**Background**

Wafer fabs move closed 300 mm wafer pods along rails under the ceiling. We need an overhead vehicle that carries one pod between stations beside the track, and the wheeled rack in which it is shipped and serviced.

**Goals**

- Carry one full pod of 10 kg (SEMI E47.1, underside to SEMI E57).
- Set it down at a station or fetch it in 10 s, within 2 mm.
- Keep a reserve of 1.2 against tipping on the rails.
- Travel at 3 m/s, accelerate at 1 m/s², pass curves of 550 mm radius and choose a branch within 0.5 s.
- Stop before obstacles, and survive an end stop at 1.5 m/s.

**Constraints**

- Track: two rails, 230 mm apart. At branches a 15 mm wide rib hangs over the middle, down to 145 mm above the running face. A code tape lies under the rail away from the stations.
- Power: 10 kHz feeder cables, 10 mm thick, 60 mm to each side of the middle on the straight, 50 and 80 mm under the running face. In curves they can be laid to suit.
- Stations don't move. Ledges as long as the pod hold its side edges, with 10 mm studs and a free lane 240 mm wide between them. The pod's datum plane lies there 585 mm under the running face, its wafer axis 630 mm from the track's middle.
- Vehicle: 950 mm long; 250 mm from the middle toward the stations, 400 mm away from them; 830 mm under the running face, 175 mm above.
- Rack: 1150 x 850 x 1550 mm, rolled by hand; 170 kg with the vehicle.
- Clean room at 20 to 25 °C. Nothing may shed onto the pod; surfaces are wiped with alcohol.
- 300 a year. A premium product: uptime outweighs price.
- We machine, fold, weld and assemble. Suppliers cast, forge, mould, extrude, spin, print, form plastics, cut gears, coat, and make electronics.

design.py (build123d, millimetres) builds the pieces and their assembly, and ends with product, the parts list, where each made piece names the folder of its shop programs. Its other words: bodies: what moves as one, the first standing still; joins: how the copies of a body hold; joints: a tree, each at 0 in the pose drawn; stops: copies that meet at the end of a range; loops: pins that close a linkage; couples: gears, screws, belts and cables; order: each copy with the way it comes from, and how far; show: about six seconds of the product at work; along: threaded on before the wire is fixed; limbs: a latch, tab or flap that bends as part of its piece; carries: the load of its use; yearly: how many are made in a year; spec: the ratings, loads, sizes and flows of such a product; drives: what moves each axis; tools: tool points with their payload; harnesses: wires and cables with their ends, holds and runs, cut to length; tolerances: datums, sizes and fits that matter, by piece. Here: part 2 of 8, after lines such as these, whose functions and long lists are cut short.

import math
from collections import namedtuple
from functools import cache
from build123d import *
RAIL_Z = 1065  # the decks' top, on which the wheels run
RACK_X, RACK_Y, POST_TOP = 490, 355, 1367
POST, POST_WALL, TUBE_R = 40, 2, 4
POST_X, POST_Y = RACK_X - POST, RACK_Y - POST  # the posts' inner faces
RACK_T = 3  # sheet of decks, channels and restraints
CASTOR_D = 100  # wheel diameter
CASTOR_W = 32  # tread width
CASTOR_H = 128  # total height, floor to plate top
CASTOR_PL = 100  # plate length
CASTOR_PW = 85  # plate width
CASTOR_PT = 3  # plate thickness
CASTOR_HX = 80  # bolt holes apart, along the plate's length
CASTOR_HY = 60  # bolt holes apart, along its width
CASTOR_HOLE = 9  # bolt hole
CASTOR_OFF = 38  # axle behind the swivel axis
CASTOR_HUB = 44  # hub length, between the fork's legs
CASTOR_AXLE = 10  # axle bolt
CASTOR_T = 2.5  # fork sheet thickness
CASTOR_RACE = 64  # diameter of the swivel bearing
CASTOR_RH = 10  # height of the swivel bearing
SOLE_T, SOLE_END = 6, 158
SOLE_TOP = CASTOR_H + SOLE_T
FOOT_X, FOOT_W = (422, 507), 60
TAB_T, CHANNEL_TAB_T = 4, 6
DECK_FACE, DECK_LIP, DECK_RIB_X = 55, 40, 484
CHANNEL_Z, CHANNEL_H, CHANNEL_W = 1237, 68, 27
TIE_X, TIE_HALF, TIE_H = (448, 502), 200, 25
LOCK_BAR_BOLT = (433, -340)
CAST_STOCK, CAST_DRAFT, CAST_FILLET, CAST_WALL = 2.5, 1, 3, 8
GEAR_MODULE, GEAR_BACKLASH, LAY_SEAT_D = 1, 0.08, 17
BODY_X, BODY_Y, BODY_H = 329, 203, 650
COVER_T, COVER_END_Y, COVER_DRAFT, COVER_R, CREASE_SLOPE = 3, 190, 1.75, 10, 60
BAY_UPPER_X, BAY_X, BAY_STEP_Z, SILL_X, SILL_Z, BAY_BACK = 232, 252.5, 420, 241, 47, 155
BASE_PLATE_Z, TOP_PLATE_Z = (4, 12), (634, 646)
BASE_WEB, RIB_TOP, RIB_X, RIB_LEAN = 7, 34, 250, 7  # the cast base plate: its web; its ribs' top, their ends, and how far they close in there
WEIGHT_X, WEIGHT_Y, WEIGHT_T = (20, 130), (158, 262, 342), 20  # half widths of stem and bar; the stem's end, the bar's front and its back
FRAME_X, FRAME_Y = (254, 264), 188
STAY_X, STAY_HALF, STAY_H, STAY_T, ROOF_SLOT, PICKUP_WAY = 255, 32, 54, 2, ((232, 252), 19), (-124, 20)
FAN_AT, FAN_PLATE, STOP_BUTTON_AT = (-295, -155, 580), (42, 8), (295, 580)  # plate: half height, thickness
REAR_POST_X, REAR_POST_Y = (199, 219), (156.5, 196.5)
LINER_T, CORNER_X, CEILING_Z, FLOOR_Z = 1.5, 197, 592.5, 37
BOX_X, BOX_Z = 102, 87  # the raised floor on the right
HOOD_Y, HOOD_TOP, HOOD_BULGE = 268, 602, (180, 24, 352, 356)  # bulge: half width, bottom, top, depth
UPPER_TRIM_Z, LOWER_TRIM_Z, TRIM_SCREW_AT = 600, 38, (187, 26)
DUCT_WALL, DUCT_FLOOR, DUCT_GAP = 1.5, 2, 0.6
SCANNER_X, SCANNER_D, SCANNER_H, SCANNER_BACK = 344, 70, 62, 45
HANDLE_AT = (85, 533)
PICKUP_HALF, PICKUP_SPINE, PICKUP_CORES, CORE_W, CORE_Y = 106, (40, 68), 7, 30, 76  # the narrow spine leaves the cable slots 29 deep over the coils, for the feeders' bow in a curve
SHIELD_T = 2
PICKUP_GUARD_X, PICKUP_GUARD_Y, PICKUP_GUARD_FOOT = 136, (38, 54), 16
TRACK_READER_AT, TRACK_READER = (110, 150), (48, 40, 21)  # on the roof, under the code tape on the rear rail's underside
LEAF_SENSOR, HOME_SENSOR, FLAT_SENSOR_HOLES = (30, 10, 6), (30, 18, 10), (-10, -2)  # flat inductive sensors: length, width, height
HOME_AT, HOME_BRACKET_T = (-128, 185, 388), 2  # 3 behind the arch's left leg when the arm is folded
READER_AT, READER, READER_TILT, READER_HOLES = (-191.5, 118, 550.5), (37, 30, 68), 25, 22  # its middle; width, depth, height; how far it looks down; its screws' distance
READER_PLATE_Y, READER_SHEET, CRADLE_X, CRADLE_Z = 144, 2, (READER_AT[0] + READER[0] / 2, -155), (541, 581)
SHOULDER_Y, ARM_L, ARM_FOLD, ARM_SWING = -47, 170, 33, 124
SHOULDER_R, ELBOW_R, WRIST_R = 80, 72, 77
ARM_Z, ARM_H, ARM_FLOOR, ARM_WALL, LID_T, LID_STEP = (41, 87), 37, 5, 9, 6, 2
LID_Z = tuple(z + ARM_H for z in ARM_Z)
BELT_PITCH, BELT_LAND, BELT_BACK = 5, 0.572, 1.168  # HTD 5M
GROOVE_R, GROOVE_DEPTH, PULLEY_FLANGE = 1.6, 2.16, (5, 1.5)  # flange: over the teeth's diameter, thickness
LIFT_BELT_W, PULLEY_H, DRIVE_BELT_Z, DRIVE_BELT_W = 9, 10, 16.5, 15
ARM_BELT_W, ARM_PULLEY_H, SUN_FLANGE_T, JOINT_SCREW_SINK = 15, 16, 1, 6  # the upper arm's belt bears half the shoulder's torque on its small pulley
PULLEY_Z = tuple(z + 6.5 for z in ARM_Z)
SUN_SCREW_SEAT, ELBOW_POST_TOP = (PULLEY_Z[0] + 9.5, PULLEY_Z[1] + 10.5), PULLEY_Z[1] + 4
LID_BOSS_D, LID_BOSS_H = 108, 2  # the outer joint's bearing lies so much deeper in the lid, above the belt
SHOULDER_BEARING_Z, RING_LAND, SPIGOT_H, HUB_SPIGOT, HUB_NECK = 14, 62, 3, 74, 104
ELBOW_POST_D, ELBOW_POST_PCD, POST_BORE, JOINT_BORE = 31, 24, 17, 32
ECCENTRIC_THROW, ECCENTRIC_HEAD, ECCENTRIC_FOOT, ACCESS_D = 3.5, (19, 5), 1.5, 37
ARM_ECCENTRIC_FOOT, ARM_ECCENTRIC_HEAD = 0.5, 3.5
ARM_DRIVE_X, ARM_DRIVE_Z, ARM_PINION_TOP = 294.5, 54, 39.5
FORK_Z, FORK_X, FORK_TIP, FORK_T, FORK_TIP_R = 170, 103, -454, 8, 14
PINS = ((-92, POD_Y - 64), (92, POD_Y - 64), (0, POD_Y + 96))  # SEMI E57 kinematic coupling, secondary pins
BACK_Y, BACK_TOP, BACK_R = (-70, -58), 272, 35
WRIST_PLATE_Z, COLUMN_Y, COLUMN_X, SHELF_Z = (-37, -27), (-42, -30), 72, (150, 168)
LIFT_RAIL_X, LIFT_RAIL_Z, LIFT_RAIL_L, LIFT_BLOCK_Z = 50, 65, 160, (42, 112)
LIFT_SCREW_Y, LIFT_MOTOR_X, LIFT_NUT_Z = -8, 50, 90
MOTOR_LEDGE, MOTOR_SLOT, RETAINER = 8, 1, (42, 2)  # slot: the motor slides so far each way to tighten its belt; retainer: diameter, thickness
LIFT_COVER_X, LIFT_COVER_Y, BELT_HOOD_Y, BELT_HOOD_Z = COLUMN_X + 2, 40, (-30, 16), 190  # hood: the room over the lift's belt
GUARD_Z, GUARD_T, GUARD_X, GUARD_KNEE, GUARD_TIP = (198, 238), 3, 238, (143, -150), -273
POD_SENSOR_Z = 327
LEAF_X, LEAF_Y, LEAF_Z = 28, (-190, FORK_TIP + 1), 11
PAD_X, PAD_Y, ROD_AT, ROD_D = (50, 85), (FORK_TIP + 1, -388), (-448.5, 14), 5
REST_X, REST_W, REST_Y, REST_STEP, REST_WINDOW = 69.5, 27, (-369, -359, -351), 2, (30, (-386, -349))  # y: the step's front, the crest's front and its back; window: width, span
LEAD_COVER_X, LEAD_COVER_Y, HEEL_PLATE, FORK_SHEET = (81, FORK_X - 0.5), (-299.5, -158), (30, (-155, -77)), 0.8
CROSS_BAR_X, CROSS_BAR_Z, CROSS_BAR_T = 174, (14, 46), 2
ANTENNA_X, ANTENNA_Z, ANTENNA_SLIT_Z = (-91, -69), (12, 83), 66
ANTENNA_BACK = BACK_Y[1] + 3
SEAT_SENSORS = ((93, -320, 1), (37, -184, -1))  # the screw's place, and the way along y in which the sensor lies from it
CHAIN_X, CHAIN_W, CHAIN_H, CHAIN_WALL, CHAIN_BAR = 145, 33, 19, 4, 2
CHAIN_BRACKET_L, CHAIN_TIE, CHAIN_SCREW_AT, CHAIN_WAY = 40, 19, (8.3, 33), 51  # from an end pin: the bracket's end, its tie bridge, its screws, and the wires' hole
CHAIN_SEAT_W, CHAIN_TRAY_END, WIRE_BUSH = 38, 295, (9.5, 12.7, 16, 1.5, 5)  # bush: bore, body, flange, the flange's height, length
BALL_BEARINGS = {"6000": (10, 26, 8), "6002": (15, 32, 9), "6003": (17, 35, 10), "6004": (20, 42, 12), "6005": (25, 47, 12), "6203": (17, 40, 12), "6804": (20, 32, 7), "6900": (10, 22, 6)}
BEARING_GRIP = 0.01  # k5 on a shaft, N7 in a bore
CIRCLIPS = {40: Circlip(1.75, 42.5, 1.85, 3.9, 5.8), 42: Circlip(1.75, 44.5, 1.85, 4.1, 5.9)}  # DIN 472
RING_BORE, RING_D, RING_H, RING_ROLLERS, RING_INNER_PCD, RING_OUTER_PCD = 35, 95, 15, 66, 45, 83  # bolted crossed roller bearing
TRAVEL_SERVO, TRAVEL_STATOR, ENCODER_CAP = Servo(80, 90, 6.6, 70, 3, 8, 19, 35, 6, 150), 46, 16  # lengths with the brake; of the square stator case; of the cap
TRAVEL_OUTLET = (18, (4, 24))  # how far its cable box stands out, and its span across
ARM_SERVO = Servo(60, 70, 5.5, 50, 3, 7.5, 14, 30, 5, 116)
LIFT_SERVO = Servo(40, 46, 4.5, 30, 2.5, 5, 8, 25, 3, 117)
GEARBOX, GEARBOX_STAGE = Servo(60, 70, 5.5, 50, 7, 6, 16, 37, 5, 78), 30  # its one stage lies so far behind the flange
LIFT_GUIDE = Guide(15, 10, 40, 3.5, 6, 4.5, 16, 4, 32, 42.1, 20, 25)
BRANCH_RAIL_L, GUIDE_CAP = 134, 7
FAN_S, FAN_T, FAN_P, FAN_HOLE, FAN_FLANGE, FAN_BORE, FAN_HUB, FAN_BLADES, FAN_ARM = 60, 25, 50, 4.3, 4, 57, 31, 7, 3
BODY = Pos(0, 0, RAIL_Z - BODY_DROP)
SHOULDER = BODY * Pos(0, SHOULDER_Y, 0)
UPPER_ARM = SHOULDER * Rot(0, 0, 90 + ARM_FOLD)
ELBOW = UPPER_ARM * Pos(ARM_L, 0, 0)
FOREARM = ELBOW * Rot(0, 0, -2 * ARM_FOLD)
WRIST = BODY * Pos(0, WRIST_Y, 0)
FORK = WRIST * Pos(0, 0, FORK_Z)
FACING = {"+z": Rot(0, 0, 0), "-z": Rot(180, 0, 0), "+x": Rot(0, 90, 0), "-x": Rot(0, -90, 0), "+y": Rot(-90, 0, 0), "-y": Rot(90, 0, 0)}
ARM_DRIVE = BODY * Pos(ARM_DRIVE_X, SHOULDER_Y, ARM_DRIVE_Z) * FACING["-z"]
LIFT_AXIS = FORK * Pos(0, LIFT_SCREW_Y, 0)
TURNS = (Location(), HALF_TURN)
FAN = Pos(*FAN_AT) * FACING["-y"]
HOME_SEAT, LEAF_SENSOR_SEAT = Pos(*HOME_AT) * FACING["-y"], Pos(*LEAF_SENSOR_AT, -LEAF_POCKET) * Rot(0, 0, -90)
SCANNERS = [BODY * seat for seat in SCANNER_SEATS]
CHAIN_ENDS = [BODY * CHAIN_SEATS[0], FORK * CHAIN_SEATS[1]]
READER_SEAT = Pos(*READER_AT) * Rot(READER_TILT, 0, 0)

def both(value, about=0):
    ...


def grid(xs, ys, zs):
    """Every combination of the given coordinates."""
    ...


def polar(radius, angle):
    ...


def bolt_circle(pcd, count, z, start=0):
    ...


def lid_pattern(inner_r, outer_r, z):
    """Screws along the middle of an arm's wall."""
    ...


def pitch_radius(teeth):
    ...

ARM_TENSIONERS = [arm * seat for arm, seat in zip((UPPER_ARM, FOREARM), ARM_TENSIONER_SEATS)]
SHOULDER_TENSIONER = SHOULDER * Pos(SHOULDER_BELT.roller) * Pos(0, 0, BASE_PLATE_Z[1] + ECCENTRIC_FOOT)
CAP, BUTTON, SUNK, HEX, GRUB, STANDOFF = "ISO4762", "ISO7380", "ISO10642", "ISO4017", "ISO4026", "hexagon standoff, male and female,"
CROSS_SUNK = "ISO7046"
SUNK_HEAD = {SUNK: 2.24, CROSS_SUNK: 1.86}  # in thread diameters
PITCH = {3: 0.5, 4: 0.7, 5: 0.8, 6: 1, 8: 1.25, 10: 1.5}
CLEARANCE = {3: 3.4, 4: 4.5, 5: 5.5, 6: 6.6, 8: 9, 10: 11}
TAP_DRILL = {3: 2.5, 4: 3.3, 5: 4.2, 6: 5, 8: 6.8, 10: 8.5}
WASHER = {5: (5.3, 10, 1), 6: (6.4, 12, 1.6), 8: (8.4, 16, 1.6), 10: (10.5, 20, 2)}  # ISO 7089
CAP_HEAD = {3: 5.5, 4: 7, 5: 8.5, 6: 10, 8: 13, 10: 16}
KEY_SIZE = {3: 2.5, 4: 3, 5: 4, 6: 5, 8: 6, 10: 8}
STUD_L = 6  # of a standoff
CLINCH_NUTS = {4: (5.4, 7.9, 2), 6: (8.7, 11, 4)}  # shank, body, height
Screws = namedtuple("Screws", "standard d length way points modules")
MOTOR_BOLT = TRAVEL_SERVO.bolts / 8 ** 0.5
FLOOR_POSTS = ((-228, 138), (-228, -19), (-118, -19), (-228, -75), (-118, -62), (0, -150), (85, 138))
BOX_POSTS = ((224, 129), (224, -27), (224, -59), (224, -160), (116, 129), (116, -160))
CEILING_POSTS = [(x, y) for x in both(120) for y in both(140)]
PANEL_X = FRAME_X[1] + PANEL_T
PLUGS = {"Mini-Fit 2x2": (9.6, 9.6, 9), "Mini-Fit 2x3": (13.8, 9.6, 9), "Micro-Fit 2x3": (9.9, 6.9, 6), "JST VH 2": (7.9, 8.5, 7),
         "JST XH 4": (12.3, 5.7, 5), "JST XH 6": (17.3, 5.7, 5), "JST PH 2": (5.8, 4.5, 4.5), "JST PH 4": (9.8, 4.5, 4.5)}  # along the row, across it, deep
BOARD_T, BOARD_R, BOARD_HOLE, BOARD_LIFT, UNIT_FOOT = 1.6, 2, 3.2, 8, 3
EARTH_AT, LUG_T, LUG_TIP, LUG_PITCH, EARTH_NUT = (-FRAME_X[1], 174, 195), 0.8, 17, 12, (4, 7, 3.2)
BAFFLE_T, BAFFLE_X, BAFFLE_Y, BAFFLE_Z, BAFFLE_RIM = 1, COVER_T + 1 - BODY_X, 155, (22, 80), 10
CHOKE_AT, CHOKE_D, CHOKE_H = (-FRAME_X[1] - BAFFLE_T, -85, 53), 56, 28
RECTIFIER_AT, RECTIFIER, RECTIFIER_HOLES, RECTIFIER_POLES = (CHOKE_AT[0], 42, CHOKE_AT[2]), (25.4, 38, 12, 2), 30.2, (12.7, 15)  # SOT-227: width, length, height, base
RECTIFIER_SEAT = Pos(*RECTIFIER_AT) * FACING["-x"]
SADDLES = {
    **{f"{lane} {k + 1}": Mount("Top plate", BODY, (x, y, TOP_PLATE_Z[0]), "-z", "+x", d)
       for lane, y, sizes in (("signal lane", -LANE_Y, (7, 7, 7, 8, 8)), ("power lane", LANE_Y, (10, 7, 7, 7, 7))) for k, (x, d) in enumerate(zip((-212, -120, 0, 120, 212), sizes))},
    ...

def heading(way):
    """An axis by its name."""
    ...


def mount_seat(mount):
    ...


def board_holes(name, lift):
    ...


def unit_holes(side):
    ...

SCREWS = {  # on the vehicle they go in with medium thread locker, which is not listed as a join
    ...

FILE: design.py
    "Counterweight screw": Screws(CAP, 8, 35, "+z", grid(both(WEIGHT_X[0] / 2), (WEIGHT_Y[0] + 10, WEIGHT_Y[0] + 28), RIB_TOP + WEIGHT_T), [BODY]),
    "Top plate screw": Screws(CAP, 6, 20, "+z", grid(both(sum(FRAME_X) / 2), (-170, -70, 70, 170), TOP_PLATE_Z[1] - 6.5) + grid(both(209), (167, 186), TOP_PLATE_Z[1] - 6.5), [BODY]),
    "Right liner screw": Screws(BUTTON, 3, 8, "-x", grid(BAY_X, (-172, 5), (120, 390)), [BODY]),
    "Left liner screw": Screws(BUTTON, 3, 8, "+x", grid(-BAY_X, (-172, 5), (120, 390)), [BODY]),
    "Corner liner screw": Screws(BUTTON, 4, 10, "-y", grid(both(206), BAY_BACK, (127, 442)), [BODY]),
    "Floor standoff": Screws(STANDOFF, 5, 23.5, "+z", [(*p, BASE_PLATE_Z[1]) for p in FLOOR_POSTS], [BODY]),
    "Box standoff": Screws(STANDOFF, 5, 73.5, "+z", [(*p, BASE_PLATE_Z[1]) for p in BOX_POSTS], [BODY]),
    "Ceiling standoff": Screws(STANDOFF, 4, 40, "-z", [(*p, TOP_PLATE_Z[0]) for p in CEILING_POSTS], [BODY]),
    "Floor screw": Screws(BUTTON, 5, 8, "+z", [(*p, FLOOR_Z) for p in FLOOR_POSTS], [BODY]),
    "Box screw": Screws(BUTTON, 5, 8, "+z", [(*p, BOX_Z) for p in BOX_POSTS], [BODY]),
    "Ceiling screw": Screws(BUTTON, 4, 8, "-z", [(*p, CEILING_Z) for p in CEILING_POSTS], [BODY]),
    "Reader bracket screw": Screws(BUTTON, 4, 6, "+z", grid((-200, -150), 128, CEILING_Z + LINER_T), [BODY]),
    "Reader screw": Screws(BUTTON, 3, 8, "+x", grid(READER[0] / 2 + READER_SHEET, 0, (0, READER_HOLES)), [BODY * READER_SEAT]),
    "Cradle screw": Screws(BUTTON, 3, 6, "-y", grid(CRADLE_X[1] - 6, READER_PLATE_Y - 2 * READER_SHEET, (CRADLE_Z[0] + 7, CRADLE_Z[1] - 10)), [BODY]),
    "Track reader screw": Screws(CAP, 3, 25, "+z", grid(TRACK_READER_AT[0] + 10, both(15, TRACK_READER_AT[1]), TOP_PLATE_Z[1] + TRACK_READER[2] - 3), [BODY]),
    "Home bracket screw": Screws(BUTTON, 4, 12, "-y", grid(-208, BAY_BACK - HOME_BRACKET_T, both(8, HOME_AT[2])), [BODY]),
    "Home sensor screw": Screws(CAP, 3, 10, "+z", grid(FLAT_SENSOR_HOLES, 0, HOME_SENSOR[2] - 3), [BODY * HOME_SEAT]),
    "Upper trim screw": Screws(BUTTON, 4, 8, "+z", grid((-200, -85, 85, 200), -176, TOP_PLATE_Z[1] + LINER_T), [BODY]),
    "Station link screw": Screws(CAP, 3, 16, "+z", grid(both(20), -176, TOP_PLATE_Z[1] + 9), [BODY]),
    "Trim block screw": Screws(SUNK, 4, 16, "-z", grid([s * x for s in (-1, 1) for x in both(10, TRIM_SCREW_AT[0])], -180, BASE_PLATE_Z[0]), [BODY]),
    "Lower trim screw": Screws(BUTTON, 5, 12, "-y", grid(both(TRIM_SCREW_AT[0]), -BODY_Y - 1, TRIM_SCREW_AT[1]), [BODY]),
    "Hood screw": Screws(BUTTON, 4, 12, "+y", grid(both(213), REAR_POST_Y[1] + COVER_T, (60, 320, 580)), [BODY]),
    "Handle screw": Screws(CAP, 8, 16, "-y", grid(both(HANDLE_AT[0]), HOOD_Y - COVER_T, HANDLE_AT[1]), [BODY]),
    "Cover top screw": Screws(BUTTON, 4, 10, "+z", grid(both(255), both(140), BODY_H - 0.35), [BODY]),
    "Cover bottom screw": Screws(BUTTON, 4, 10, "-z", grid(both(255), both(148), 0.35), [BODY]),
    "Spine screw": Screws(CAP, 6, 20, "-z", grid(both(70), both(PICKUP_SPINE[0] / 4), TOP_PLATE_Z[0]), [BODY]),
    "Shield screw": Screws(CAP, 5, 10, "+z", grid((-92, -46, 0, 46, 92), 0, TOP_PLATE_Z[1] + PICKUP_SPINE[1] + SHIELD_T), [BODY]),
    "Pickup guard screw": Screws(BUTTON, 4, 10, "+z", grid(both(PICKUP_GUARD_X + 10), both(sum(PICKUP_GUARD_Y) / 2), TOP_PLATE_Z[1] + LINER_T), [BODY]),
    "Scanner screw": Screws(SUNK, 4, 50, "-x", grid(FRAME_X[0] - SCANNER_X, both(18), 45), SCANNERS),
    "Nose screw": Screws(BUTTON, 6, 16, "-z", grid(287 - SCANNER_X, both(15.5), -5.6), SCANNERS[:1]),
    "Left panel screw": Screws(BUTTON, 4, 8, "-x", grid(-PANEL_X, (-168, 153), (100, 505)), [BODY]),
    "Right panel screw": Screws(BUTTON, 4, 8, "+x", grid(PANEL_X, 5, (236, 540)) + grid(PANEL_X, 168, (417, 540)), [BODY]),
    "Left unit screw": Screws(CAP, 4, 8, "-x", unit_holes(-1), [BODY]),
    "Right unit screw": Screws(CAP, 4, 8, "+x", unit_holes(1), [BODY]),
    "Power board standoff": Screws(STANDOFF, 3, BOARD_LIFT, "-x", board_holes("Power board", 0), [BODY]),
    "Control board standoff": Screws(STANDOFF, 3, BOARD_LIFT, "+x", board_holes("Control board", 0), [BODY]),
    "Power board screw": Screws(BUTTON, 3, 6, "-x", board_holes("Power board", BOARD_LIFT + BOARD_T), [BODY]),
    "Control board screw": Screws(BUTTON, 3, 6, "+x", board_holes("Control board", BOARD_LIFT + BOARD_T), [BODY]),
    "Fork board standoff": Screws(STANDOFF, 3, BOARD_LIFT, "+y", board_holes("Fork board", 0), [FORK]),
    "Fork board screw": Screws(BUTTON, 3, 6, "+y", board_holes("Fork board", BOARD_LIFT + BOARD_T), [FORK]),
    "Fan plate screw": Screws(SUNK, 4, 20, "+x", grid(-FRAME_X[0], FAN_AT[1] + FAN_PLATE[1] / 2, both(FAN_PLATE[0] - 7, FAN_AT[2])), [BODY]),
    "Fan screw": Screws(CAP, 3, 35, "+z", grid(both(FAN_P / 2), both(FAN_P / 2), FAN_T + DUCT_FLOOR), [BODY * FAN]),
    "Stay screw": Screws(BUTTON, 4, 10, "+z", grid(STAY_X - 13, both(STAY_HALF - 6), TOP_PLATE_Z[1] + STAY_T), [BODY * turn for turn in TURNS]),
    "Earth stud": Screws(SUNK, 4, 20, "+x", [(-FRAME_X[0], *EARTH_AT[1:])], [BODY]),
    "Choke screw": Screws(CAP, 5, 35, "-x", [(CHOKE_AT[0] - CHOKE_H, *CHOKE_AT[1:])], [BODY]),
    "Baffle screw": Screws(BUTTON, 4, 8, "-x", grid(CHOKE_AT[0], both(BAFFLE_Y - 20), CHOKE_AT[2]) + grid(RECTIFIER_AT[0] - RECTIFIER[3], both(RECTIFIER_HOLES / 2, RECTIFIER_AT[1]), RECTIFIER_AT[2]), [BODY]),  # two also hold the rectifier
    "Rectifier terminal screw": Screws(BUTTON, 4, 6, "+z", grid(*[both(pitch / 2) for pitch in RECTIFIER_POLES], RECTIFIER[2] + LUG_T), [BODY * RECTIFIER_SEAT]),
    "Saddle screw": Screws(BUTTON, 3, 6, "+z", [(0, 0, 2)], [mount.module * mount_seat(mount) for mount in SADDLES.values()]),
    "Drive bracket screw": Screws(SUNK, 5, 20, "-x", grid(FRAME_X[0], (*both(52, SHOULDER_Y), *both(38, SHOULDER_Y)), ARM_DRIVE_Z - 6), [BODY]),
    "Gearbox screw": Screws(CAP, 5, 16, "-z", bolt_circle(GEARBOX.bolts, 4, -GEARBOX.flange, 45), [ARM_DRIVE]),
    "Arm motor screw": Screws(CAP, 5, 16, "-z", bolt_circle(ARM_SERVO.bolts, 4, -GEARBOX.length - ARM_SERVO.flange, 45), [ARM_DRIVE]),
    "Shoulder foot screw": Screws(CAP, 4, 12, "-z", bolt_circle(RING_INNER_PCD, 8, BASE_PLATE_Z[0] + 4), [SHOULDER]),
    "Shoulder ring screw": Screws(CAP, 4, 20, "-z", bolt_circle(RING_OUTER_PCD, 8, SHOULDER_BEARING_Z + 4.4), [UPPER_ARM]),
    "Shoulder sun screw": Screws(CAP, 4, 35, "+z", bolt_circle(RING_INNER_PCD, 8, SUN_SCREW_SEAT[0]), [SHOULDER]),
    "Upper arm screw": Screws(SUNK, 5, 16, "+z", bolt_circle(88, 8, ARM_Z[0] + ARM_FLOOR, 22.5), [UPPER_ARM]),
    "Elbow post screw": Screws(SUNK, 4, 12, "-z", bolt_circle(ELBOW_POST_PCD, 4, ARM_Z[0], 45), [ELBOW]),
    "Elbow sun screw": Screws(CAP, 3, 12, "+z", bolt_circle(ELBOW_POST_PCD + 1, 8, SUN_SCREW_SEAT[1]), [ELBOW]),
    "Joint pulley screw": Screws(CAP, 4, 16, "-z", bolt_circle(RING_INNER_PCD, 8, JOINT_SCREW_SINK), [FOREARM * Pos(0, 0, PULLEY_Z[0]), WRIST * Pos(0, 0, PULLEY_Z[1])]),
    "Joint ring screw": Screws(CAP, 4, 16, "-z", [(ARM_L + x, y, z) for x, y, z in bolt_circle(RING_OUTER_PCD, 8, LID_BOSS_H + 4.4 - RING_H)], [UPPER_ARM * Pos(0, 0, LID_Z[0]), FOREARM * Pos(0, 0, LID_Z[1])]),
    "Upper lid screw": Screws(SUNK, 4, 16, "+z", lid_pattern(SHOULDER_R, ELBOW_R, LID_T), [UPPER_ARM * Pos(0, 0, LID_Z[0])]),
    "Forearm lid screw": Screws(SUNK, 4, 16, "+z", lid_pattern(ELBOW_R, WRIST_R, LID_T), [FOREARM * Pos(0, 0, LID_Z[1])]),
    "Forearm screw": Screws(SUNK, 4, 20, "+z", bolt_circle(RING_INNER_PCD, 8, ARM_Z[1] + ARM_FLOOR), [FOREARM]),
    "Arm tensioner screw": Screws(CAP, 6, 30, "+z", [(-ECCENTRIC_THROW, 0, 2 * PULLEY_H + ARM_ECCENTRIC_HEAD)], ARM_TENSIONERS),
    "Shoulder tensioner screw": Screws(CAP, 6, 35, "+z", [(-ECCENTRIC_THROW, 0, 2 * PULLEY_H + ECCENTRIC_HEAD[1] + 1)], [SHOULDER_TENSIONER]),
    "Wrist plate screw": Screws(CAP, 4, 25, "+z", bolt_circle(RING_INNER_PCD, 8, WRIST_PLATE_Z[1]), [FORK]),
    "Column screw": Screws(SUNK, 6, 20, "-z", grid((-62, -38, 38, 62), sum(COLUMN_Y) / 2, WRIST_PLATE_Z[0]), [FORK]),
    "Shelf screw": Screws(CAP, 5, 20, "+z", grid((-62, -25, 25, 62), sum(COLUMN_Y) / 2, SHELF_Z[0] + 10), [FORK]),
    "Lift rail screw": Screws(CAP, 3, 12, "-y", grid(both(LIFT_RAIL_X), COLUMN_Y[0] - LIFT_GUIDE.rail_h + LIFT_GUIDE.sink, [LIFT_RAIL_Z + z for z in (-60, -20, 20, 60)]), [FORK]),
    "Lift block screw": Screws(CAP, 3, 12, "-y", grid([s * x for s in (-1, 1) for x in both(LIFT_GUIDE.across / 2, LIFT_RAIL_X)], BACK_Y[0] + 3.5, [z for c in LIFT_BLOCK_Z for z in both(LIFT_GUIDE.along / 2, c)]), [FORK]),
    "Nut bracket screw": Screws(CAP, 5, 16, "-y", grid(both(12), BACK_Y[0] + 5.5, LIFT_NUT_Z + 8), [FORK]),
    "Ball nut screw": Screws(CAP, 4, 20, "-z", [(x, LIFT_SCREW_Y + y, z) for x, y, z in bolt_circle(32, 4, LIFT_NUT_Z - 10, 45)], [FORK]),
    "Lift motor screw": Screws(CAP, 4, 18, "-z", [(LIFT_MOTOR_X + x, LIFT_SCREW_Y + y, z) for x, y, z in bolt_circle(LIFT_SERVO.bolts, 4, SHELF_Z[1] - MOTOR_LEDGE - LIFT_SERVO.flange, 45)], [FORK]),
    "Retainer screw": Screws(BUTTON, 3, 8, "+z", bolt_circle(34, 4, RETAINER[1], 45), [LIFT_AXIS * Pos(0, 0, SHELF_Z[1])]),
    "Lift cover screw": Screws(BUTTON, 3, 8, "+y", grid(both(30), LIFT_COVER_Y, sum(WRIST_PLATE_Z) / 2), [FORK]),
    "Belt hood screw": Screws(BUTTON, 3, 6, "+z", grid(both(44), COLUMN_Y[0] + 4, SHELF_Z[1] + 1), [FORK]),
    "Fork screw": Screws(SUNK, 6, 20, "-z", grid((-96, -54, -18, 18, 54, 96), sum(BACK_Y) / 2, -FORK_T), [FORK]),
    "Back panel screw": Screws(BUTTON, 3, 6, "-y", [(x, BACK_Y[0] - 1, z) for x, z in ((-61, 8), (61, 8), (-93, 160), (-93, 170), (93, 160), (93, 170), (90, 147), (90, 107), (-95, 111), (78, 180), (78, 254), (-5, 262), (5, 262))], [FORK]),
    "Antenna screw": Screws(BUTTON, 3, 8, "+y", grid(both(6, sum(ANTENNA_X) / 2), ANTENNA_BACK, ANTENNA_Z[1] + 12), [FORK]),
    "Guard bar screw": Screws(BUTTON, 6, 12, "-y", grid((-86, 0, 86), BACK_Y[0] - 1 - GUARD_T, sum(GUARD_Z) / 2), [FORK]),

    "Arch screw": Screws(BUTTON, 6, 8, "-y", grid(both(117), BACK_Y[0] - 1 - GUARD_T, both(10, sum(GUARD_Z) / 2)), [FORK]),
    "Pod sensor screw": Screws(BUTTON, 3, 12, "-y", grid(both(15.5), BACK_Y[0], POD_SENSOR_Z + 19) + grid(both(30), BACK_Y[0], POD_SENSOR_Z + 10), [FORK]),
    "Reflector screw": Screws(BUTTON, 3, 10, "-y", [(43, BACK_Y[0] - 4, 46), (77, BACK_Y[0] - 4, 19)], [FORK]),
    "Heel stop screw": Screws(BUTTON, 4, 12, "-y", grid(both(25), BACK_Y[0] - 5, 12), [FORK]),
    "Cross bar screw": Screws(BUTTON, 4, 10, "+y", grid(both(97), BACK_Y[1] + 2, both(6, sum(CROSS_BAR_Z) / 2)), [FORK]),
    "Cable guide screw": Screws(BUTTON, 4, 6, "-y", grid((137, 156), BACK_Y[1] - 1.5, 36), [FORK]),
    "Chain screw": Screws(BUTTON, 4, 8, "+z", grid(both(CHAIN_SCREW_AT[0]), CHAIN_SCREW_AT[1], CHAIN_BAR - CHAIN_H / 2), CHAIN_ENDS),
    "Pin screw": Screws(SUNK, 4, 12, "-z", [(*pin, -FORK_T) for pin in PINS], [FORK]),
    "Seat leaf screw": Screws(BUTTON, 3, 6, "+z", grid(both(18), LEAF_Y[0] - 8, -1.2), [FORK]),
    "Leaf sensor screw": Screws(CAP, 3, 8, "+z", grid(FLAT_SENSOR_HOLES, 0, LEAF_SENSOR[2] - 3), [FORK * LEAF_SENSOR_SEAT]),
    "Pad screw": Screws(CAP, 4, 10, "+z", grid(both(63), (PAD_Y[0] + 18, PAD_Y[1] - 22), 3.5), [FORK]),
    "Rest screw": Screws(CAP, 3, 8, "+z", grid([side * x for side in (-1, 1) for x in both(12.5, REST_X)], (-324, -338), 0), [FORK]),
    "Seat sensor screw": Screws(CAP, 3, 8, "+z", [p for x, y, _ in SEAT_SENSORS for p in grid(both(x), y, 2)], [FORK]),
    "Lead cover screw": Screws(BUTTON, 3, 6, "+z", grid(both(96), (-276, -167), FORK_SHEET), [FORK]),
    "Right side guide screw": Screws(BUTTON, 3, 8, "+x", grid(FORK_X + 2, (-432, -377), -FORK_T / 2), [FORK]),
    "Left side guide screw": Screws(BUTTON, 3, 8, "-x", grid(-FORK_X - 2, (-432, -377), -FORK_T / 2), [FORK]),
}
WASHERS = {"Gear case bolt": "Gear case washer", "Gear cover screw": "Gear cover washer", "Idler housing bolt": "Idler housing washer", "Bridge screw": "Bridge washer", "Hanger screw": "Hanger washer",
           "Handle screw": "Handle washer"}


# ---- Features. Across x a sketch's axes are y, z; across y they are x, z; across z they are x, y.
CUT = Mode.SUBTRACT
UP = (Align.CENTER, Align.CENTER, Align.MIN)
DOWN = (Align.CENTER, Align.CENTER, Align.MAX)
ALONG = {"x": (1, 0, 0), "y": (0, 1, 0), "z": (0, 0, 1)}


def across(axis, at):
    return {"x": Plane.YZ.offset(at), "y": Plane.XZ.offset(-at), "z": Plane.XY.offset(at)}[axis]


def outline(*corners):
    """A sketch through corners (u, v); (u, v, radius) is rounded, and (u, v, -size) chamfered."""
    points, ends = [Vector(c[0], c[1]) for c in corners], []
    for k, corner in enumerate(corners):
        p, radius = points[k], corner[2] if len(corner) > 2 else 0
        a, b = (points[k - 1] - p).normalized(), (points[(k + 1) % len(points)] - p).normalized()
        half = math.radians(a.get_angle(b)) / 2
        if radius > 0:
            ends.append((p + a * (radius / math.tan(half)), p + (a + b).normalized() * (radius / math.sin(half) - radius), p + b * (radius / math.tan(half))))
        else:
            ends += [(p - a * radius,), (p - b * radius,)]
    edges = []
    for here, there in zip(ends, ends[1:] + ends[:1]):
        if len(here) == 3:
            edges.append(Edge.make_three_point_arc(*here))
        if (there[0] - here[-1]).length > 1e-6:
            edges.append(Edge.make_line(here[-1], there[0]))
    face = Face(Wire(edges))
    return face if face.normal_at().Z > 0 else -face


def box_corners(us, vs, radius=0):
    return [(us[0], vs[0], radius), (us[1], vs[0], radius), (us[1], vs[1], radius), (us[0], vs[1], radius)]


def oblong(us, vs, radius=0):
    return outline(*box_corners(us, vs, radius))


def about_u(*half):
    """An outline that is symmetric about its first axis."""
    return outline(*half, *[(c[0], -c[1], *c[2:]) for c in reversed(half)])


def about_v(*half):
    """An outline that is symmetric about its second axis."""
    return outline(*half, *[(-c[0], *c[1:]) for c in reversed(half)])


def link(r1, r2, length, at=(0, 0)):
    """Two circles, length apart along the first axis, and their tangents."""
    lean, start = math.degrees(math.acos((r1 - r2) / length)), Vector(*at)
    near = [start + Vector(*polar(r1, t)) for t in (lean, 180, -lean)]
    far = [start + Vector(length, 0) + Vector(*polar(r2, t)) for t in (-lean, 0, lean)]
    return Face(Wire([Edge.make_three_point_arc(*near), Edge.make_line(near[2], far[0]), Edge.make_three_point_arc(*far), Edge.make_line(far[2], near[0])]))


def folded(t, *path, radius=None):
    """The section of bent sheet: path is one face, and the metal lies to its left. The inside radius is t unless given."""
    radius, points = radius or t, [Vector(*p) for p in path]
    ways = [(b - a).normalized() for a, b in zip(points, points[1:])]
    face, back = [], []
    for k, p in enumerate(points):
        a, b = ways[max(k - 1, 0)], ways[min(k, len(ways) - 1)]
        q, turn = p + Vector(-a.Y - b.Y, a.X + b.X) * (t / (1 + a.dot(b))), a.cross(b).Z
        radii = (0, 0) if abs(turn) < 1e-9 else (radius + t, radius) if turn > 0 else (radius, radius + t)
        face.append((p.X, p.Y, radii[0]))
        back.append((q.X, q.Y, radii[1]))
    return outline(*face, *reversed(back))


def pad(sketch, axis, span, mode=Mode.ADD):
    """Extrudes a sketch over a span of the axis."""
    extrude(across(axis, min(span)) * sketch, amount=abs(span[1] - span[0]), dir=ALONG[axis], mode=mode)


def block(xs, ys, zs, mode=Mode.ADD):
    with Locations((sum(xs) / 2, sum(ys) / 2, sum(zs) / 2)):
        Box(abs(xs[1] - xs[0]), abs(ys[1] - ys[0]), abs(zs[1] - zs[0]), mode=mode)


def boss(d, axis, span, *centres, mode=Mode.ADD):
    with Locations(*[across(axis, sum(span) / 2).location * Pos(*c) for c in centres or [(0, 0)]]):
        Cylinder(d / 2, abs(span[1] - span[0]), mode=mode)


def bore(d, axis, span, *centres):
    boss(d, axis, span, *centres, mode=CUT)


def turned(*profile, axis="z", mode=Mode.ADD):
    """Revolves corners (diameter, place along the axis), rounded or chamfered as in outline."""
    sketch = outline(*[(c[0] / 2, *c[1:]) for c in profile])
    revolve(Plane.XZ * sketch if axis == "z" else sketch, Axis((0, 0, 0), ALONG[axis]), mode=mode)


def drafted(sketch, axis, span, angle=CAST_DRAFT, mode=Mode.ADD):
    """Extrudes a sketch from the span's first end, narrowing toward the second."""
    face, reach = across(axis, span[0]) * sketch, span[1] - span[0]
    extrude(face if face.normal_at().dot(Vector(ALONG[axis])) * reach > 0 else -face, amount=abs(reach), taper=angle, mode=mode)


def disc(d, at=(0, 0)):
    return Pos(*at) * Face(Wire.make_circle(d / 2))


def seat_bore(d, axis, span, *centres):
    """A fitting bore with a lead-in at the span's first end."""
    form = hole_form((d + 1, 0), (d, -0.5), (d, -abs(span[1] - span[0])))
    add([Pos((across(axis, span[0]).location * Pos(*c)).position) * FACING["-+"[span[0] > span[1]] + axis] * form for c in centres or [(0, 0)]], mode=CUT)


@cache
def hole_form(*steps):
    """The room that a hole takes: corners (diameter, height), from its mouth down."""
    with BuildPart() as form:
        turned((0, steps[0][1]), *steps, *[(0, steps[-1][1])] * (steps[-1][0] > 0))
    return form.part


def drilled(d, top, depth):
    """The corners of a drilled hole, with the drill's point."""
    return (d, top), (d, -depth), (0, -depth - d / 2 * math.tan(math.radians(20)))


def sleeve(inside, outside, span):
    turned((inside, span[0]), (outside, span[0]), (outside, span[1]), (inside, span[1]))


def seats(name, place=Location()):
    return [place * Pos(*p) * FACING[SCREWS[name].way] for p in SCREWS[name].points]


def clearance_holes(*names, place=Location(), counterbore=0):
    """Clearance holes for these screws; countersunk for flat heads, and counterbored so far above the seat."""
    holes = []
    for name in names:
        standard, d, length = SCREWS[name][:3]
        head = (WASHER[d][1] if name in WASHERS else CAP_HEAD[d]) + 1
        sink = SUNK_HEAD.get(standard, 0) * d
        mouth = [(sink, 0), (CLEARANCE[d], CLEARANCE[d] / 2 - sink / 2)] if sink else [(head, counterbore), (head, 0)] * (counterbore > 0) + [(CLEARANCE[d], 0)]
        holes += [seat * hole_form(*mouth, (CLEARANCE[d], -length - 1)) for seat in seats(name, place)]
    add(holes, mode=CUT)


def tapped_holes(*names, place=Location(), through=0):
    """Threads for these screws, two pitches deeper than their tips and drilled two more; or right through, so far under the head."""
    holes = []
    for name in names:
        standard, d, length = SCREWS[name][:3]
        depth = through or (STUD_L if standard == STANDOFF else length) + 2 * PITCH[d]
        core = () if through or standard == GRUB else drilled(TAP_DRILL[d], -depth, depth + 2 * PITCH[d])
        holes += [seat * hole_form((d, length * (standard == GRUB)), (d, -depth), *core) for seat in seats(name, place)]
    add(holes, mode=CUT)


def spare_threads(*mouths):
    """M4, for a setting gauge."""
    add([mouth * hole_form((4, 0), (4, -6), *drilled(TAP_DRILL[4], -6, 8)) for mouth in mouths], mode=CUT)


def clinch_holes(name, place=Location()):
    with Locations(*seats(name, place)):
        Cylinder(CLINCH_NUTS[SCREWS[name].d][0] / 2, SCREWS[name].length, align=DOWN, mode=CUT)


def chain_holes(seat):
    """In the sheet under a bracket of the energy chain: for its clinch nuts, and for the wires' bush."""
    clinch_holes("Chain screw", seat)
    with Locations(seat * Pos(0, CHAIN_WAY, 0)):
        Cylinder(WIRE_BUSH[1] / 2, CHAIN_H, align=DOWN, mode=CUT)


def saddle_holes(host):
    for mount in SADDLES.values():
        if mount.host == host:
            tapped_holes("Saddle screw", place=mount_seat(mount))


def socket(plug, at, out, row):
    """The recess that a bought unit has for a plug."""
    length, width, depth = PLUGS[plug]
    with Locations(Plane(at, heading(row), heading(out))):
        Box(length + 0.2, width + 0.2, depth, align=DOWN, mode=CUT)


def bearing_seat(size):
    return BALL_BEARINGS[size][1] - BEARING_GRIP


def spur_gear(teeth, phase=0):
    """Involute teeth of 20 degrees that reach just past their blank; phase, in pitches, turns the first tooth off the first axis."""
    r = GEAR_MODULE * teeth / 2
    base, root, tip = r * math.cos(math.radians(20)), r - 1.25 * GEAR_MODULE, r + 1.1 * GEAR_MODULE
    involute = lambda radius: math.tan(math.acos(min(base / radius, 1))) - math.acos(min(base / radius, 1))
    half = lambda radius: math.degrees(math.pi / 2 / teeth - GEAR_BACKLASH / 2 / r + involute(r) - involute(radius))
    spot = lambda k, side, radius: Vector(*polar(radius, (k + phase) * 360 / teeth + side * half(radius)))
    start, edges = max(base, root), []
    for k in range(teeth):
        for side in (-1, 1):
            edges.append(Edge.make_three_point_arc(*[spot(k, side, radius) for radius in (start, r, tip)]))
            if start > root:
                edges.append(Edge.make_line(spot(k, side, root), spot(k, side, start)))
        edges += [Edge.make_line(spot(k, -1, tip), spot(k, 1, tip)), Edge.make_line(spot(k, 1, root), spot(k + 1, -1, root))]
    return Face(Wire(edges))


def tip_diameter(teeth):
    return round(2 * (pitch_radius(teeth) - BELT_LAND), 2)


def root_diameter(teeth):
    return math.floor(tip_diameter(teeth) - 2 * GROOVE_DEPTH)


def flange_diameter(teeth):
    return round(tip_diameter(teeth) + PULLEY_FLANGE[0])


def belt_grooves(teeth, turn, span):
    """Cuts HTD 5M grooves, the first at the angle turn."""
    tip = tip_diameter(teeth) / 2
    groove = about_u((tip - GROOVE_DEPTH, GROOVE_R, GROOVE_R), (tip + 0.5, GROOVE_R))
    extrude([Pos(0, 0, span[0]) * Rot(0, 0, turn + 360 * k / teeth) * groove for k in range(teeth)], amount=span[1] - span[0], dir=ALONG["z"], mode=CUT)


def key_body(key, mode=Mode.ADD):
    """A square key that stands 0.4 of its width out of a shaft along y."""
    pad(oblong(key.span, both(key.width / 2), key.width / 2), "x", (key.shaft / 2 - 0.6 * key.width, key.shaft / 2 + 0.4 * key.width), mode)


def keyway_reach(shaft, key):
    return shaft / 2 + 0.4 * key + 0.3


def hexagon(flats):
    return outline(*[polar(flats / 3 ** 0.5, 60 * k) for k in range(6)])


# ---- Standard parts and bought units
@cache
def make_fastener(standard, d, length):
    with BuildPart() as screw:
        reach, tip = STUD_L if standard == STANDOFF else length, 0.1 * d
        shank = [(0, -reach), (d - 2 * tip, -reach), (d, tip - reach)]
        if standard == CAP:
            turned(*shank, (d, 0), (CAP_HEAD[d], 0), (CAP_HEAD[d], 0.9 * d), (0.9 * CAP_HEAD[d], d), (0, d))
            pad(hexagon(KEY_SIZE[d]), "z", (0.45 * d, d), CUT)
        elif standard == BUTTON:
            turned(*shank, (d, 0), (1.9 * d - (d > 5) * 0.15 * d, 0), (1.9 * d - (d > 5) * 0.15 * d, 0.08 * d), (1.35 * d, 0.55 * d, 0.3 * d), (0, 0.55 * d))
            pad(hexagon(0.62 * d), "z", (0.2 * d, d), CUT)
        elif standard == SUNK:
            turned(*shank, (d, -0.62 * d), (2.24 * d, 0), (0, 0))
            pad(hexagon(0.62 * d), "z", (-0.4 * d, 0), CUT)
        elif standard == CROSS_SUNK:
            head = SUNK_HEAD[standard] * d
            turned(*shank, (d, (d - head) / 2), (head, 0), (0, 0))
            for axis in "xy":
                pad(about_v((0.5 * d, 0), (0.15 * d, -0.5 * d)), axis, both(0.1 * d), CUT)
        elif standard == GRUB:
            turned(*shank, (d, 0), (0, 0))
            pad(hexagon(d / 2), "z", (-2, 0), CUT)
        else:
            turned(*shank, (d, 0), (0, 0))
            pad(hexagon(math.floor(CAP_HEAD[d])), "z", (0, length if standard == STANDOFF else round(0.665 * d, 1)))
            if standard == STANDOFF:
                bore(d, "z", (length - 2 * d, length))
    return screw.part


def make_screw(name):
    return make_fastener(*SCREWS[name][:3])


@cache
def make_inner_ring(size):
    d, outside, width = BALL_BEARINGS[size]
    with BuildPart() as ring:
        land = d + 0.32 * (outside - d)
        turned((d, 0, -0.3), (land, 0), (land, width), (d, width, -0.3))
    return ring.part


@cache
def make_outer_ring(size):
    d, outside, width = BALL_BEARINGS[size]
    with BuildPart() as ring:
        inside = d + 0.32 * (outside - d) + 0.1
        turned((inside, 0), (outside - 0.6, 0), (outside, 0.3), (outside, width - 0.3), (outside - 0.6, width), (inside, width))
    return ring.part


@cache
def make_crossed_roller_outer_ring():
    with BuildPart() as ring:
        track = RING_ROLLERS + 0.5
        turned((track, 0), (RING_D, 0, -0.6), (RING_D, RING_H, -0.6), (track, RING_H), (track, RING_H / 2 + 4.2), (track + 8.4, RING_H / 2), (track, RING_H / 2 - 4.2))
        holes = [p[:2] for p in bolt_circle(RING_OUTER_PCD, 8, 0)]
        bore(4.5, "z", (0, RING_H), *holes)
        bore(8, "z", (0, 4.4), *holes)
    return ring.part


@cache
def make_crossed_roller_inner_ring():
    with BuildPart() as ring:
        track, low, high = RING_ROLLERS - 0.5, *both(4.2, RING_H / 2)
        turned((RING_BORE, 0, -0.6), (track, 0), (track, low), (RING_ROLLERS, low), (RING_ROLLERS + 8.4, RING_H / 2), (RING_ROLLERS, high), (track, high), (track, RING_H), (RING_BORE, RING_H, -0.6))
        bore(4, "z", (0, RING_H), *[p[:2] for p in bolt_circle(RING_INNER_PCD, 8, 0)])
    return ring.part


def servo_flange(size):
    pad(oblong(both(size.square / 2), both(size.square / 2), 0.06 * size.square), "z", (-size.flange, 0))
    boss(size.spigot, "z", (0, size.spigot_h))
    bore(size.hole, "z", (-size.flange, 0), *[p[:2] for p in bolt_circle(size.bolts, 4, 0, 45)])


def make_servo_housing(size):
    """Flange face on z = 0, shaft toward +z, cable outlets toward +x."""
    with BuildPart() as housing:
        servo_flange(size)
        boss(size.square - 2, "z", (-size.length, -size.flange))
        block((0, size.square / 2 + 7), both(8), (-size.flange - 22, -size.flange - 2))
        bore(size.shaft + 0.1, "z", (-20, size.spigot_h))
    return housing.part


def make_travel_motor_housing():
    """A square stator case, fluted at the corners for its screws, and a round case for the brake."""
    size, (reach, span) = TRAVEL_SERVO, TRAVEL_OUTLET
    half, flute, outlet = size.square / 2, CAP_HEAD[6] / 2 + 0.5, (-TRAVEL_STATOR - 22, -TRAVEL_STATOR - 2)
    with BuildPart() as housing:
        pad(oblong(both(half), both(half)), "z", (-TRAVEL_STATOR, -size.flange))
        for turn in range(0, 360, 90):
            pad(Rot(0, 0, turn) * oblong(*[(MOTOR_BOLT - flute, size.square)] * 2, flute), "z", (-TRAVEL_STATOR, -size.flange), CUT)
        servo_flange(size)
        boss(size.square - 2, "z", (ENCODER_CAP - size.length, -TRAVEL_STATOR))
        block((0, half + reach), span, outlet)
        boss(4, "y", (span[1], span[1] + 1), (half + reach - 6, sum(outlet) / 2))  # the cable box's screw
        bore(size.shaft + 0.1, "z", (-20, size.spigot_h))
    return housing.part


def make_encoder_cap():
    with BuildPart() as cap:
        end, d = -TRAVEL_SERVO.length, TRAVEL_SERVO.square
        turned((0, end), (d, end, 3), (d, end + ENCODER_CAP), (0, end + ENCODER_CAP))
        block((0, d / 2 + 5), both(8), (end + 2, end + ENCODER_CAP))
    return cap.part


def make_servo_shaft(size, inside=19.9):
    with BuildPart() as shaft:
        boss(size.shaft, "z", (-inside, size.shaft_l))
        block((0, size.shaft / 2 + 0.4 * size.key), both(size.key / 2), (size.spigot_h + 7, size.shaft_l - 1))
    return shaft.part


def keyway(shaft, key, axis, span):
    pad(oblong((0, keyway_reach(shaft, key)), both(key / 2)), axis, span, CUT)


def keyed_bore(size, axis, span):
    seat_bore(size.shaft, axis, span)
    keyway(size.shaft, size.key, axis, span)


def make_gearbox_housing():
    with BuildPart() as housing:
        servo_flange(GEARBOX)
        boss(GEARBOX.square, "z", (-GEARBOX.length, -GEARBOX.flange))
        pad(oblong(both(30), both(30), 3.6), "z", (-GEARBOX.length, 24 - GEARBOX.length))
        bore(GEARBOX.shaft + 0.1, "z", (-GEARBOX_STAGE, GEARBOX.spigot_h))
        bore(26.1, "z", (-GEARBOX.length, -GEARBOX_STAGE))
        bore(ARM_SERVO.spigot, "z", (-GEARBOX.length, 4 - GEARBOX.length))
        tapped_holes("Arm motor screw")
        bore(6, "y", (-GEARBOX.square, 0), (0, 15 - GEARBOX.length))  # way to the set screw
    return housing.part


def make_gearbox_input():
    with BuildPart() as hub:
        boss(26, "z", (5 - GEARBOX.length, -GEARBOX_STAGE - 0.1))
        keyed_bore(ARM_SERVO, "z", (-GEARBOX.length, 32 - GEARBOX.length))
        tapped_holes("Input set screw")
    return hub.part


def guide_section(size, play):
    w, h = size.rail_w / 2 + play, size.rail_h
    return about_v((w, 0), (w, h - 4.2), (w - 1.2, h - 3), (w, h - 1.8), (w, h + play))


@cache
def make_guide_rail(size, length):
    with BuildPart() as rail:
        pad(guide_section(size, 0), "y", both(length / 2))
        holes = [(0, (k - 1.5) * size.pitch) for k in range(4)]
        bore(size.hole, "z", (0, size.rail_h), *holes)
        bore(size.head, "z", (size.rail_h - size.sink, size.rail_h), *holes)
    return rail.part


@cache
def make_guide_block(size):
    with BuildPart() as carriage:
        block(both(size.width / 2), both(size.length / 2 - GUIDE_CAP), (size.gap, size.height))
        block(both(size.width / 2 - 0.3), both(size.length / 2), (size.gap, size.height - 0.3))
        screws = [(x, size.height - 2.8) for x in both(0.35 * size.width)]  # sunk in the end caps
        for end in both(size.length / 2):
            bore(4, "y", both(1, end), *screws)
        boss(3, "y", both(size.length / 2 - 0.2), *screws)
        pad(guide_section(size, 0.05), "y", both(size.length), CUT)
        bore(3, "z", (size.height - 4, size.height), *[p[:2] for p in grid(both(size.across / 2), both(size.along / 2), 0)])
    return carriage.part


@cache
def make_belt(drive, width):
    with BuildPart() as belt:
        pad(drive.section(), "z", (0, width))
    return belt.part


@cache
def make_spacer(inside, outside, height):
    with BuildPart() as spacer:
        sleeve(inside, outside, (0, height))
    return spacer.part


@cache
def make_dowel(d, length):
    with BuildPart() as dowel:
        turned((0, 0), (d, 0, -0.1 * d), (d, length, -0.1 * d), (0, length))
    return dowel.part


def make_key(key):
    with BuildPart() as feather:
        key_body(key)
    return feather.part


@cache
def make_bore_circlip(d):
    size = CIRCLIPS[d]
    outer, span = size.groove / 2, (0, size.thickness)
    with BuildPart() as clip:
        boss(size.groove, "z", span)
        bore(size.groove - 1.6 * size.width, "z", span, (0, -0.2 * size.width))
        for turn in both(18):
            pad(Rot(0, 0, turn) * oblong(both(2.5), (1 - outer, size.lug - outer), 0.8), "z", span)
            bore(2.5, "z", span, polar(outer - size.lug + 2.5, turn - 90))
        pad(oblong(both(2.5), (-outer, 0)), "z", span, CUT)
    return clip.part


@cache
def make_nut(d, flats, height):
    with BuildPart() as nut:
        pad(hexagon(flats), "z", (0, height))
        bore(d, "z", (0, height))
    return nut.part


@cache
def make_lock_nut():  # ISO 7040 M6
    with BuildPart() as nut:
        add(make_nut(6, 10, 5.2))
        turned((6, 5.2), (9.4, 5.2), (8, 7), (6, 7))
    return nut.part


@cache
def make_clinch_nut(d):
    shank, body, height = CLINCH_NUTS[d]
    with BuildPart() as nut:
        turned((d, -0.9), (shank, -0.9), (shank, 0), (body, 0), (body, height), (d, height))
    return nut.part


@cache
def make_castor_plate():
    with BuildPart() as plate:
        with Locations((0, 0, -CASTOR_PT / 2)):
            Box(CASTOR_PL, CASTOR_PW, CASTOR_PT)
        fillet(plate.edges().filter_by(Axis.Z), 2.5 * CASTOR_PT)
        with GridLocations(CASTOR_HX, CASTOR_HY, 2, 2):
            Hole(CASTOR_HOLE / 2)
        with Locations((0, 0, -CASTOR_PT)):  # upper ball race
            Cone(0.36 * CASTOR_RACE, 0.46 * CASTOR_RACE, 0.45 * CASTOR_RH, rotation=(180, 0, 0), align=(Align.CENTER, Align.CENTER, Align.MIN))
        floor = CASTOR_PT + CASTOR_RH + CASTOR_T
        boss(CASTOR_AXLE + 2, "z", (-floor - 0.2, -CASTOR_PT))  # king pin, riveted under the fork
        with Locations((0, 0, -floor - 0.2)):
            Cone(0.8 * CASTOR_AXLE + 1, 0.6 * CASTOR_AXLE, 0.3 * CASTOR_AXLE, rotation=(180, 0, 0), align=(Align.CENTER, Align.CENTER, Align.MIN))
        Cylinder(0.8 * CASTOR_AXLE, CASTOR_PT, mode=Mode.SUBTRACT)  # the pin's head lies sunk in the plate
    return plate.part


@cache
def make_castor_fork():
    top, axle = -CASTOR_PT - CASTOR_RH, CASTOR_D / 2 - CASTOR_H
    with BuildPart() as fork:
        with BuildSketch(Plane.YZ):  # bent sheet: a crown and two legs
            with Locations((0, top - CASTOR_H)):
                RectangleRounded(CASTOR_HUB + 2 * CASTOR_T, 2 * CASTOR_H, 2.5 * CASTOR_T)
                RectangleRounded(CASTOR_HUB, 2 * CASTOR_H - 2 * CASTOR_T, 1.5 * CASTOR_T, mode=Mode.SUBTRACT)
        extrude(amount=2 * CASTOR_D, both=True)
        with BuildSketch(Plane.XZ):  # outline from the side
            with Locations((-CASTOR_OFF, axle)):
                Circle(1.3 * CASTOR_AXLE)
            with Locations((0, top - CASTOR_RH / 2)):
                Rectangle(CASTOR_RACE, CASTOR_RH)
            make_hull()
        extrude(amount=CASTOR_D, both=True, mode=Mode.INTERSECT)
        with Locations((0, 0, top)):  # lower ball race
            Cone(CASTOR_RACE / 2, 0.46 * CASTOR_RACE, 0.5 * CASTOR_RH, align=(Align.CENTER, Align.CENTER, Align.MIN))
        with Locations((0, 0, top)):
            Cylinder(CASTOR_AXLE / 2 + 1.1, 3 * CASTOR_RH, mode=Mode.SUBTRACT)
        with Locations(Location((-CASTOR_OFF, 0, axle), (90, 0, 0))):
            Cylinder(CASTOR_AXLE / 2, CASTOR_HUB + 2 * CASTOR_T + 1.6 * CASTOR_AXLE)
        for side in (-1, 1):  # bolt head and nut
            with BuildSketch(Plane((-CASTOR_OFF, side * (CASTOR_HUB / 2 + CASTOR_T), axle), (1, 0, 0), (0, side, 0))):
                RegularPolygon(0.8 * CASTOR_AXLE, 6, major_radius=False)
            extrude(amount=0.65 * CASTOR_AXLE)
    return fork.part


@cache
def make_castor_wheel():
    with BuildPart() as wheel:
        with Locations(Location((-CASTOR_OFF, 0, CASTOR_D / 2 - CASTOR_H), (90, 0, 0))):
            Cylinder(CASTOR_D / 2, CASTOR_W)
        fillet(wheel.edges().filter_by(GeomType.CIRCLE), 0.16 * CASTOR_W)
        for side in (-1, 1):
            with Locations(Location((-CASTOR_OFF, side * CASTOR_W / 2, CASTOR_D / 2 - CASTOR_H), (90, 0, 0))):
                Cylinder(0.38 * CASTOR_D, 0.06 * CASTOR_W, mode=Mode.SUBTRACT)  # the rim lies in from the tread
                Cylinder(0.33 * CASTOR_D, 0.6 * CASTOR_W, mode=Mode.SUBTRACT)
        with Locations(Location((-CASTOR_OFF, 0, CASTOR_D / 2 - CASTOR_H), (90, 0, 0))):
            Cylinder(0.9 * CASTOR_AXLE + 2, CASTOR_HUB - 0.4)
            Cylinder(CASTOR_AXLE / 2 + 0.1, 2 * CASTOR_HUB, mode=Mode.SUBTRACT)
    return wheel.part


# ---- Rack: two welded side frames, tied by bolted channels. Handed pieces are drawn for the front frame's right end.
def box_tube(w, h, wall, axis, span, radius=TUBE_R):
    pad(oblong(both(w / 2), both(h / 2), radius), axis, span)
    pad(oblong(both(w / 2 - wall), both(h / 2 - wall), max(radius - wall, 0)), axis, span, CUT)


@cache
def make_rack_post():
    with BuildPart() as post:
        box_tube(POST, POST, POST_WALL, "z", (0, POST_TOP - SOLE_TOP))
    return post.part


def make_post_cap():
    with BuildPart() as cap:
        pad(oblong(both(POST / 2), both(POST / 2), 4), "z", (0, 4))
        fillet(cap.edges().group_by(Axis.Z)[-1], 2)
        box_tube(POST - 2 * POST_WALL, POST - 2 * POST_WALL, 2, "z", (-14, 0), 2)
    return cap.part


@cache
def make_bottom_tube():
    with BuildPart() as tube:
        box_tube(POST, POST, POST_WALL, "x", both(POST_X))
    return tube.part


@cache
def make_stacking_foot():
    with BuildPart() as foot:
        box_tube(FOOT_W, POST, POST_WALL, "x", both((FOOT_X[1] - FOOT_X[0]) / 2))
    return foot.part


@cache
def make_sole_plate():
    with BuildPart() as plate:
        pad(outline((315, -RACK_Y), (TIE_X[1], -RACK_Y, 3), (TIE_X[1], -SOLE_END, 3), (440, -SOLE_END, 3), (395, -200), (315, -200, 10)), "z", both(SOLE_T / 2))
        tapped_holes("Castor bolt", place=Pos(0, 0, SOLE_T / 2 - SOLE_TOP))
        clearance_holes("Tie bolt", place=Pos(0, 0, SOLE_T / 2 - SOLE_TOP))
    return plate.part


@cache
def make_post_gusset():
    with BuildPart() as gusset:
        pad(outline((0, 0), (95, 0), (95, 52), (72, 88), (0, 88)), "x", both(TAB_T / 2))
    return gusset.part


def make_deck(edge):
    """A rail of folded sheet, from the posts' outer face to its running edge."""
    with BuildPart() as deck:
        pad(folded(RACK_T, (edge, -DECK_LIP), (edge, 0), (-RACK_Y, 0), (-RACK_Y, -DECK_FACE)), "x", both(RACK_X))
        for side in (-1, 1):
            block((side * POST_X, side * RACK_X), (-RACK_Y, -POST_Y), (-DECK_FACE, 0), CUT)
        for turn in TURNS:
            clinch_holes("Stop plate bolt", place=turn * Pos(0, 0, -RAIL_Z))
    return deck.part


@cache
def make_deck_rib(edge):
    with BuildPart() as rib:
        pad(outline((-POST_Y, -RACK_T), (edge - RACK_T, -RACK_T, 4), (edge - RACK_T, -DECK_LIP), (-POST_Y, -DECK_FACE)), "x", both(RACK_T / 2))
    return rib.part


@cache
def make_channel_tab():
    with BuildPart() as tab:
        pad(folded(CHANNEL_TAB_T, (0, -48), (0, 0), (-33, 0)), "z", both(28))
        tapped_holes("Side channel bolt", place=Pos(RACK_T - RACK_X, -POST_Y, -CHANNEL_Z - CHANNEL_H / 2))
    return tab.part


@cache
def make_bar_tab():
    with BuildPart() as tab:
        pad(folded(TAB_T, (0, -24), (0, 0), (-35, 0)), "y", both(15))
        bore(6, "z", (-TAB_T, 0), (LOCK_BAR_BOLT[0] - POST_X, 0))
    return tab.part


@cache
def make_side_channel():
    with BuildPart() as channel:
        lip = RACK_X - CHANNEL_W
        pad(folded(RACK_T, (lip, 0), (RACK_X, 0), (RACK_X, CHANNEL_H), (lip, CHANNEL_H)), "y", both(POST_Y - 1))
        clearance_holes("Side channel bolt", place=Pos(0, 0, -CHANNEL_Z))
        for turn in TURNS:  # the guide bar has two places
            tapped_holes("Guide bar screw", place=turn * Pos(0, 0, -CHANNEL_Z))
    return channel.part
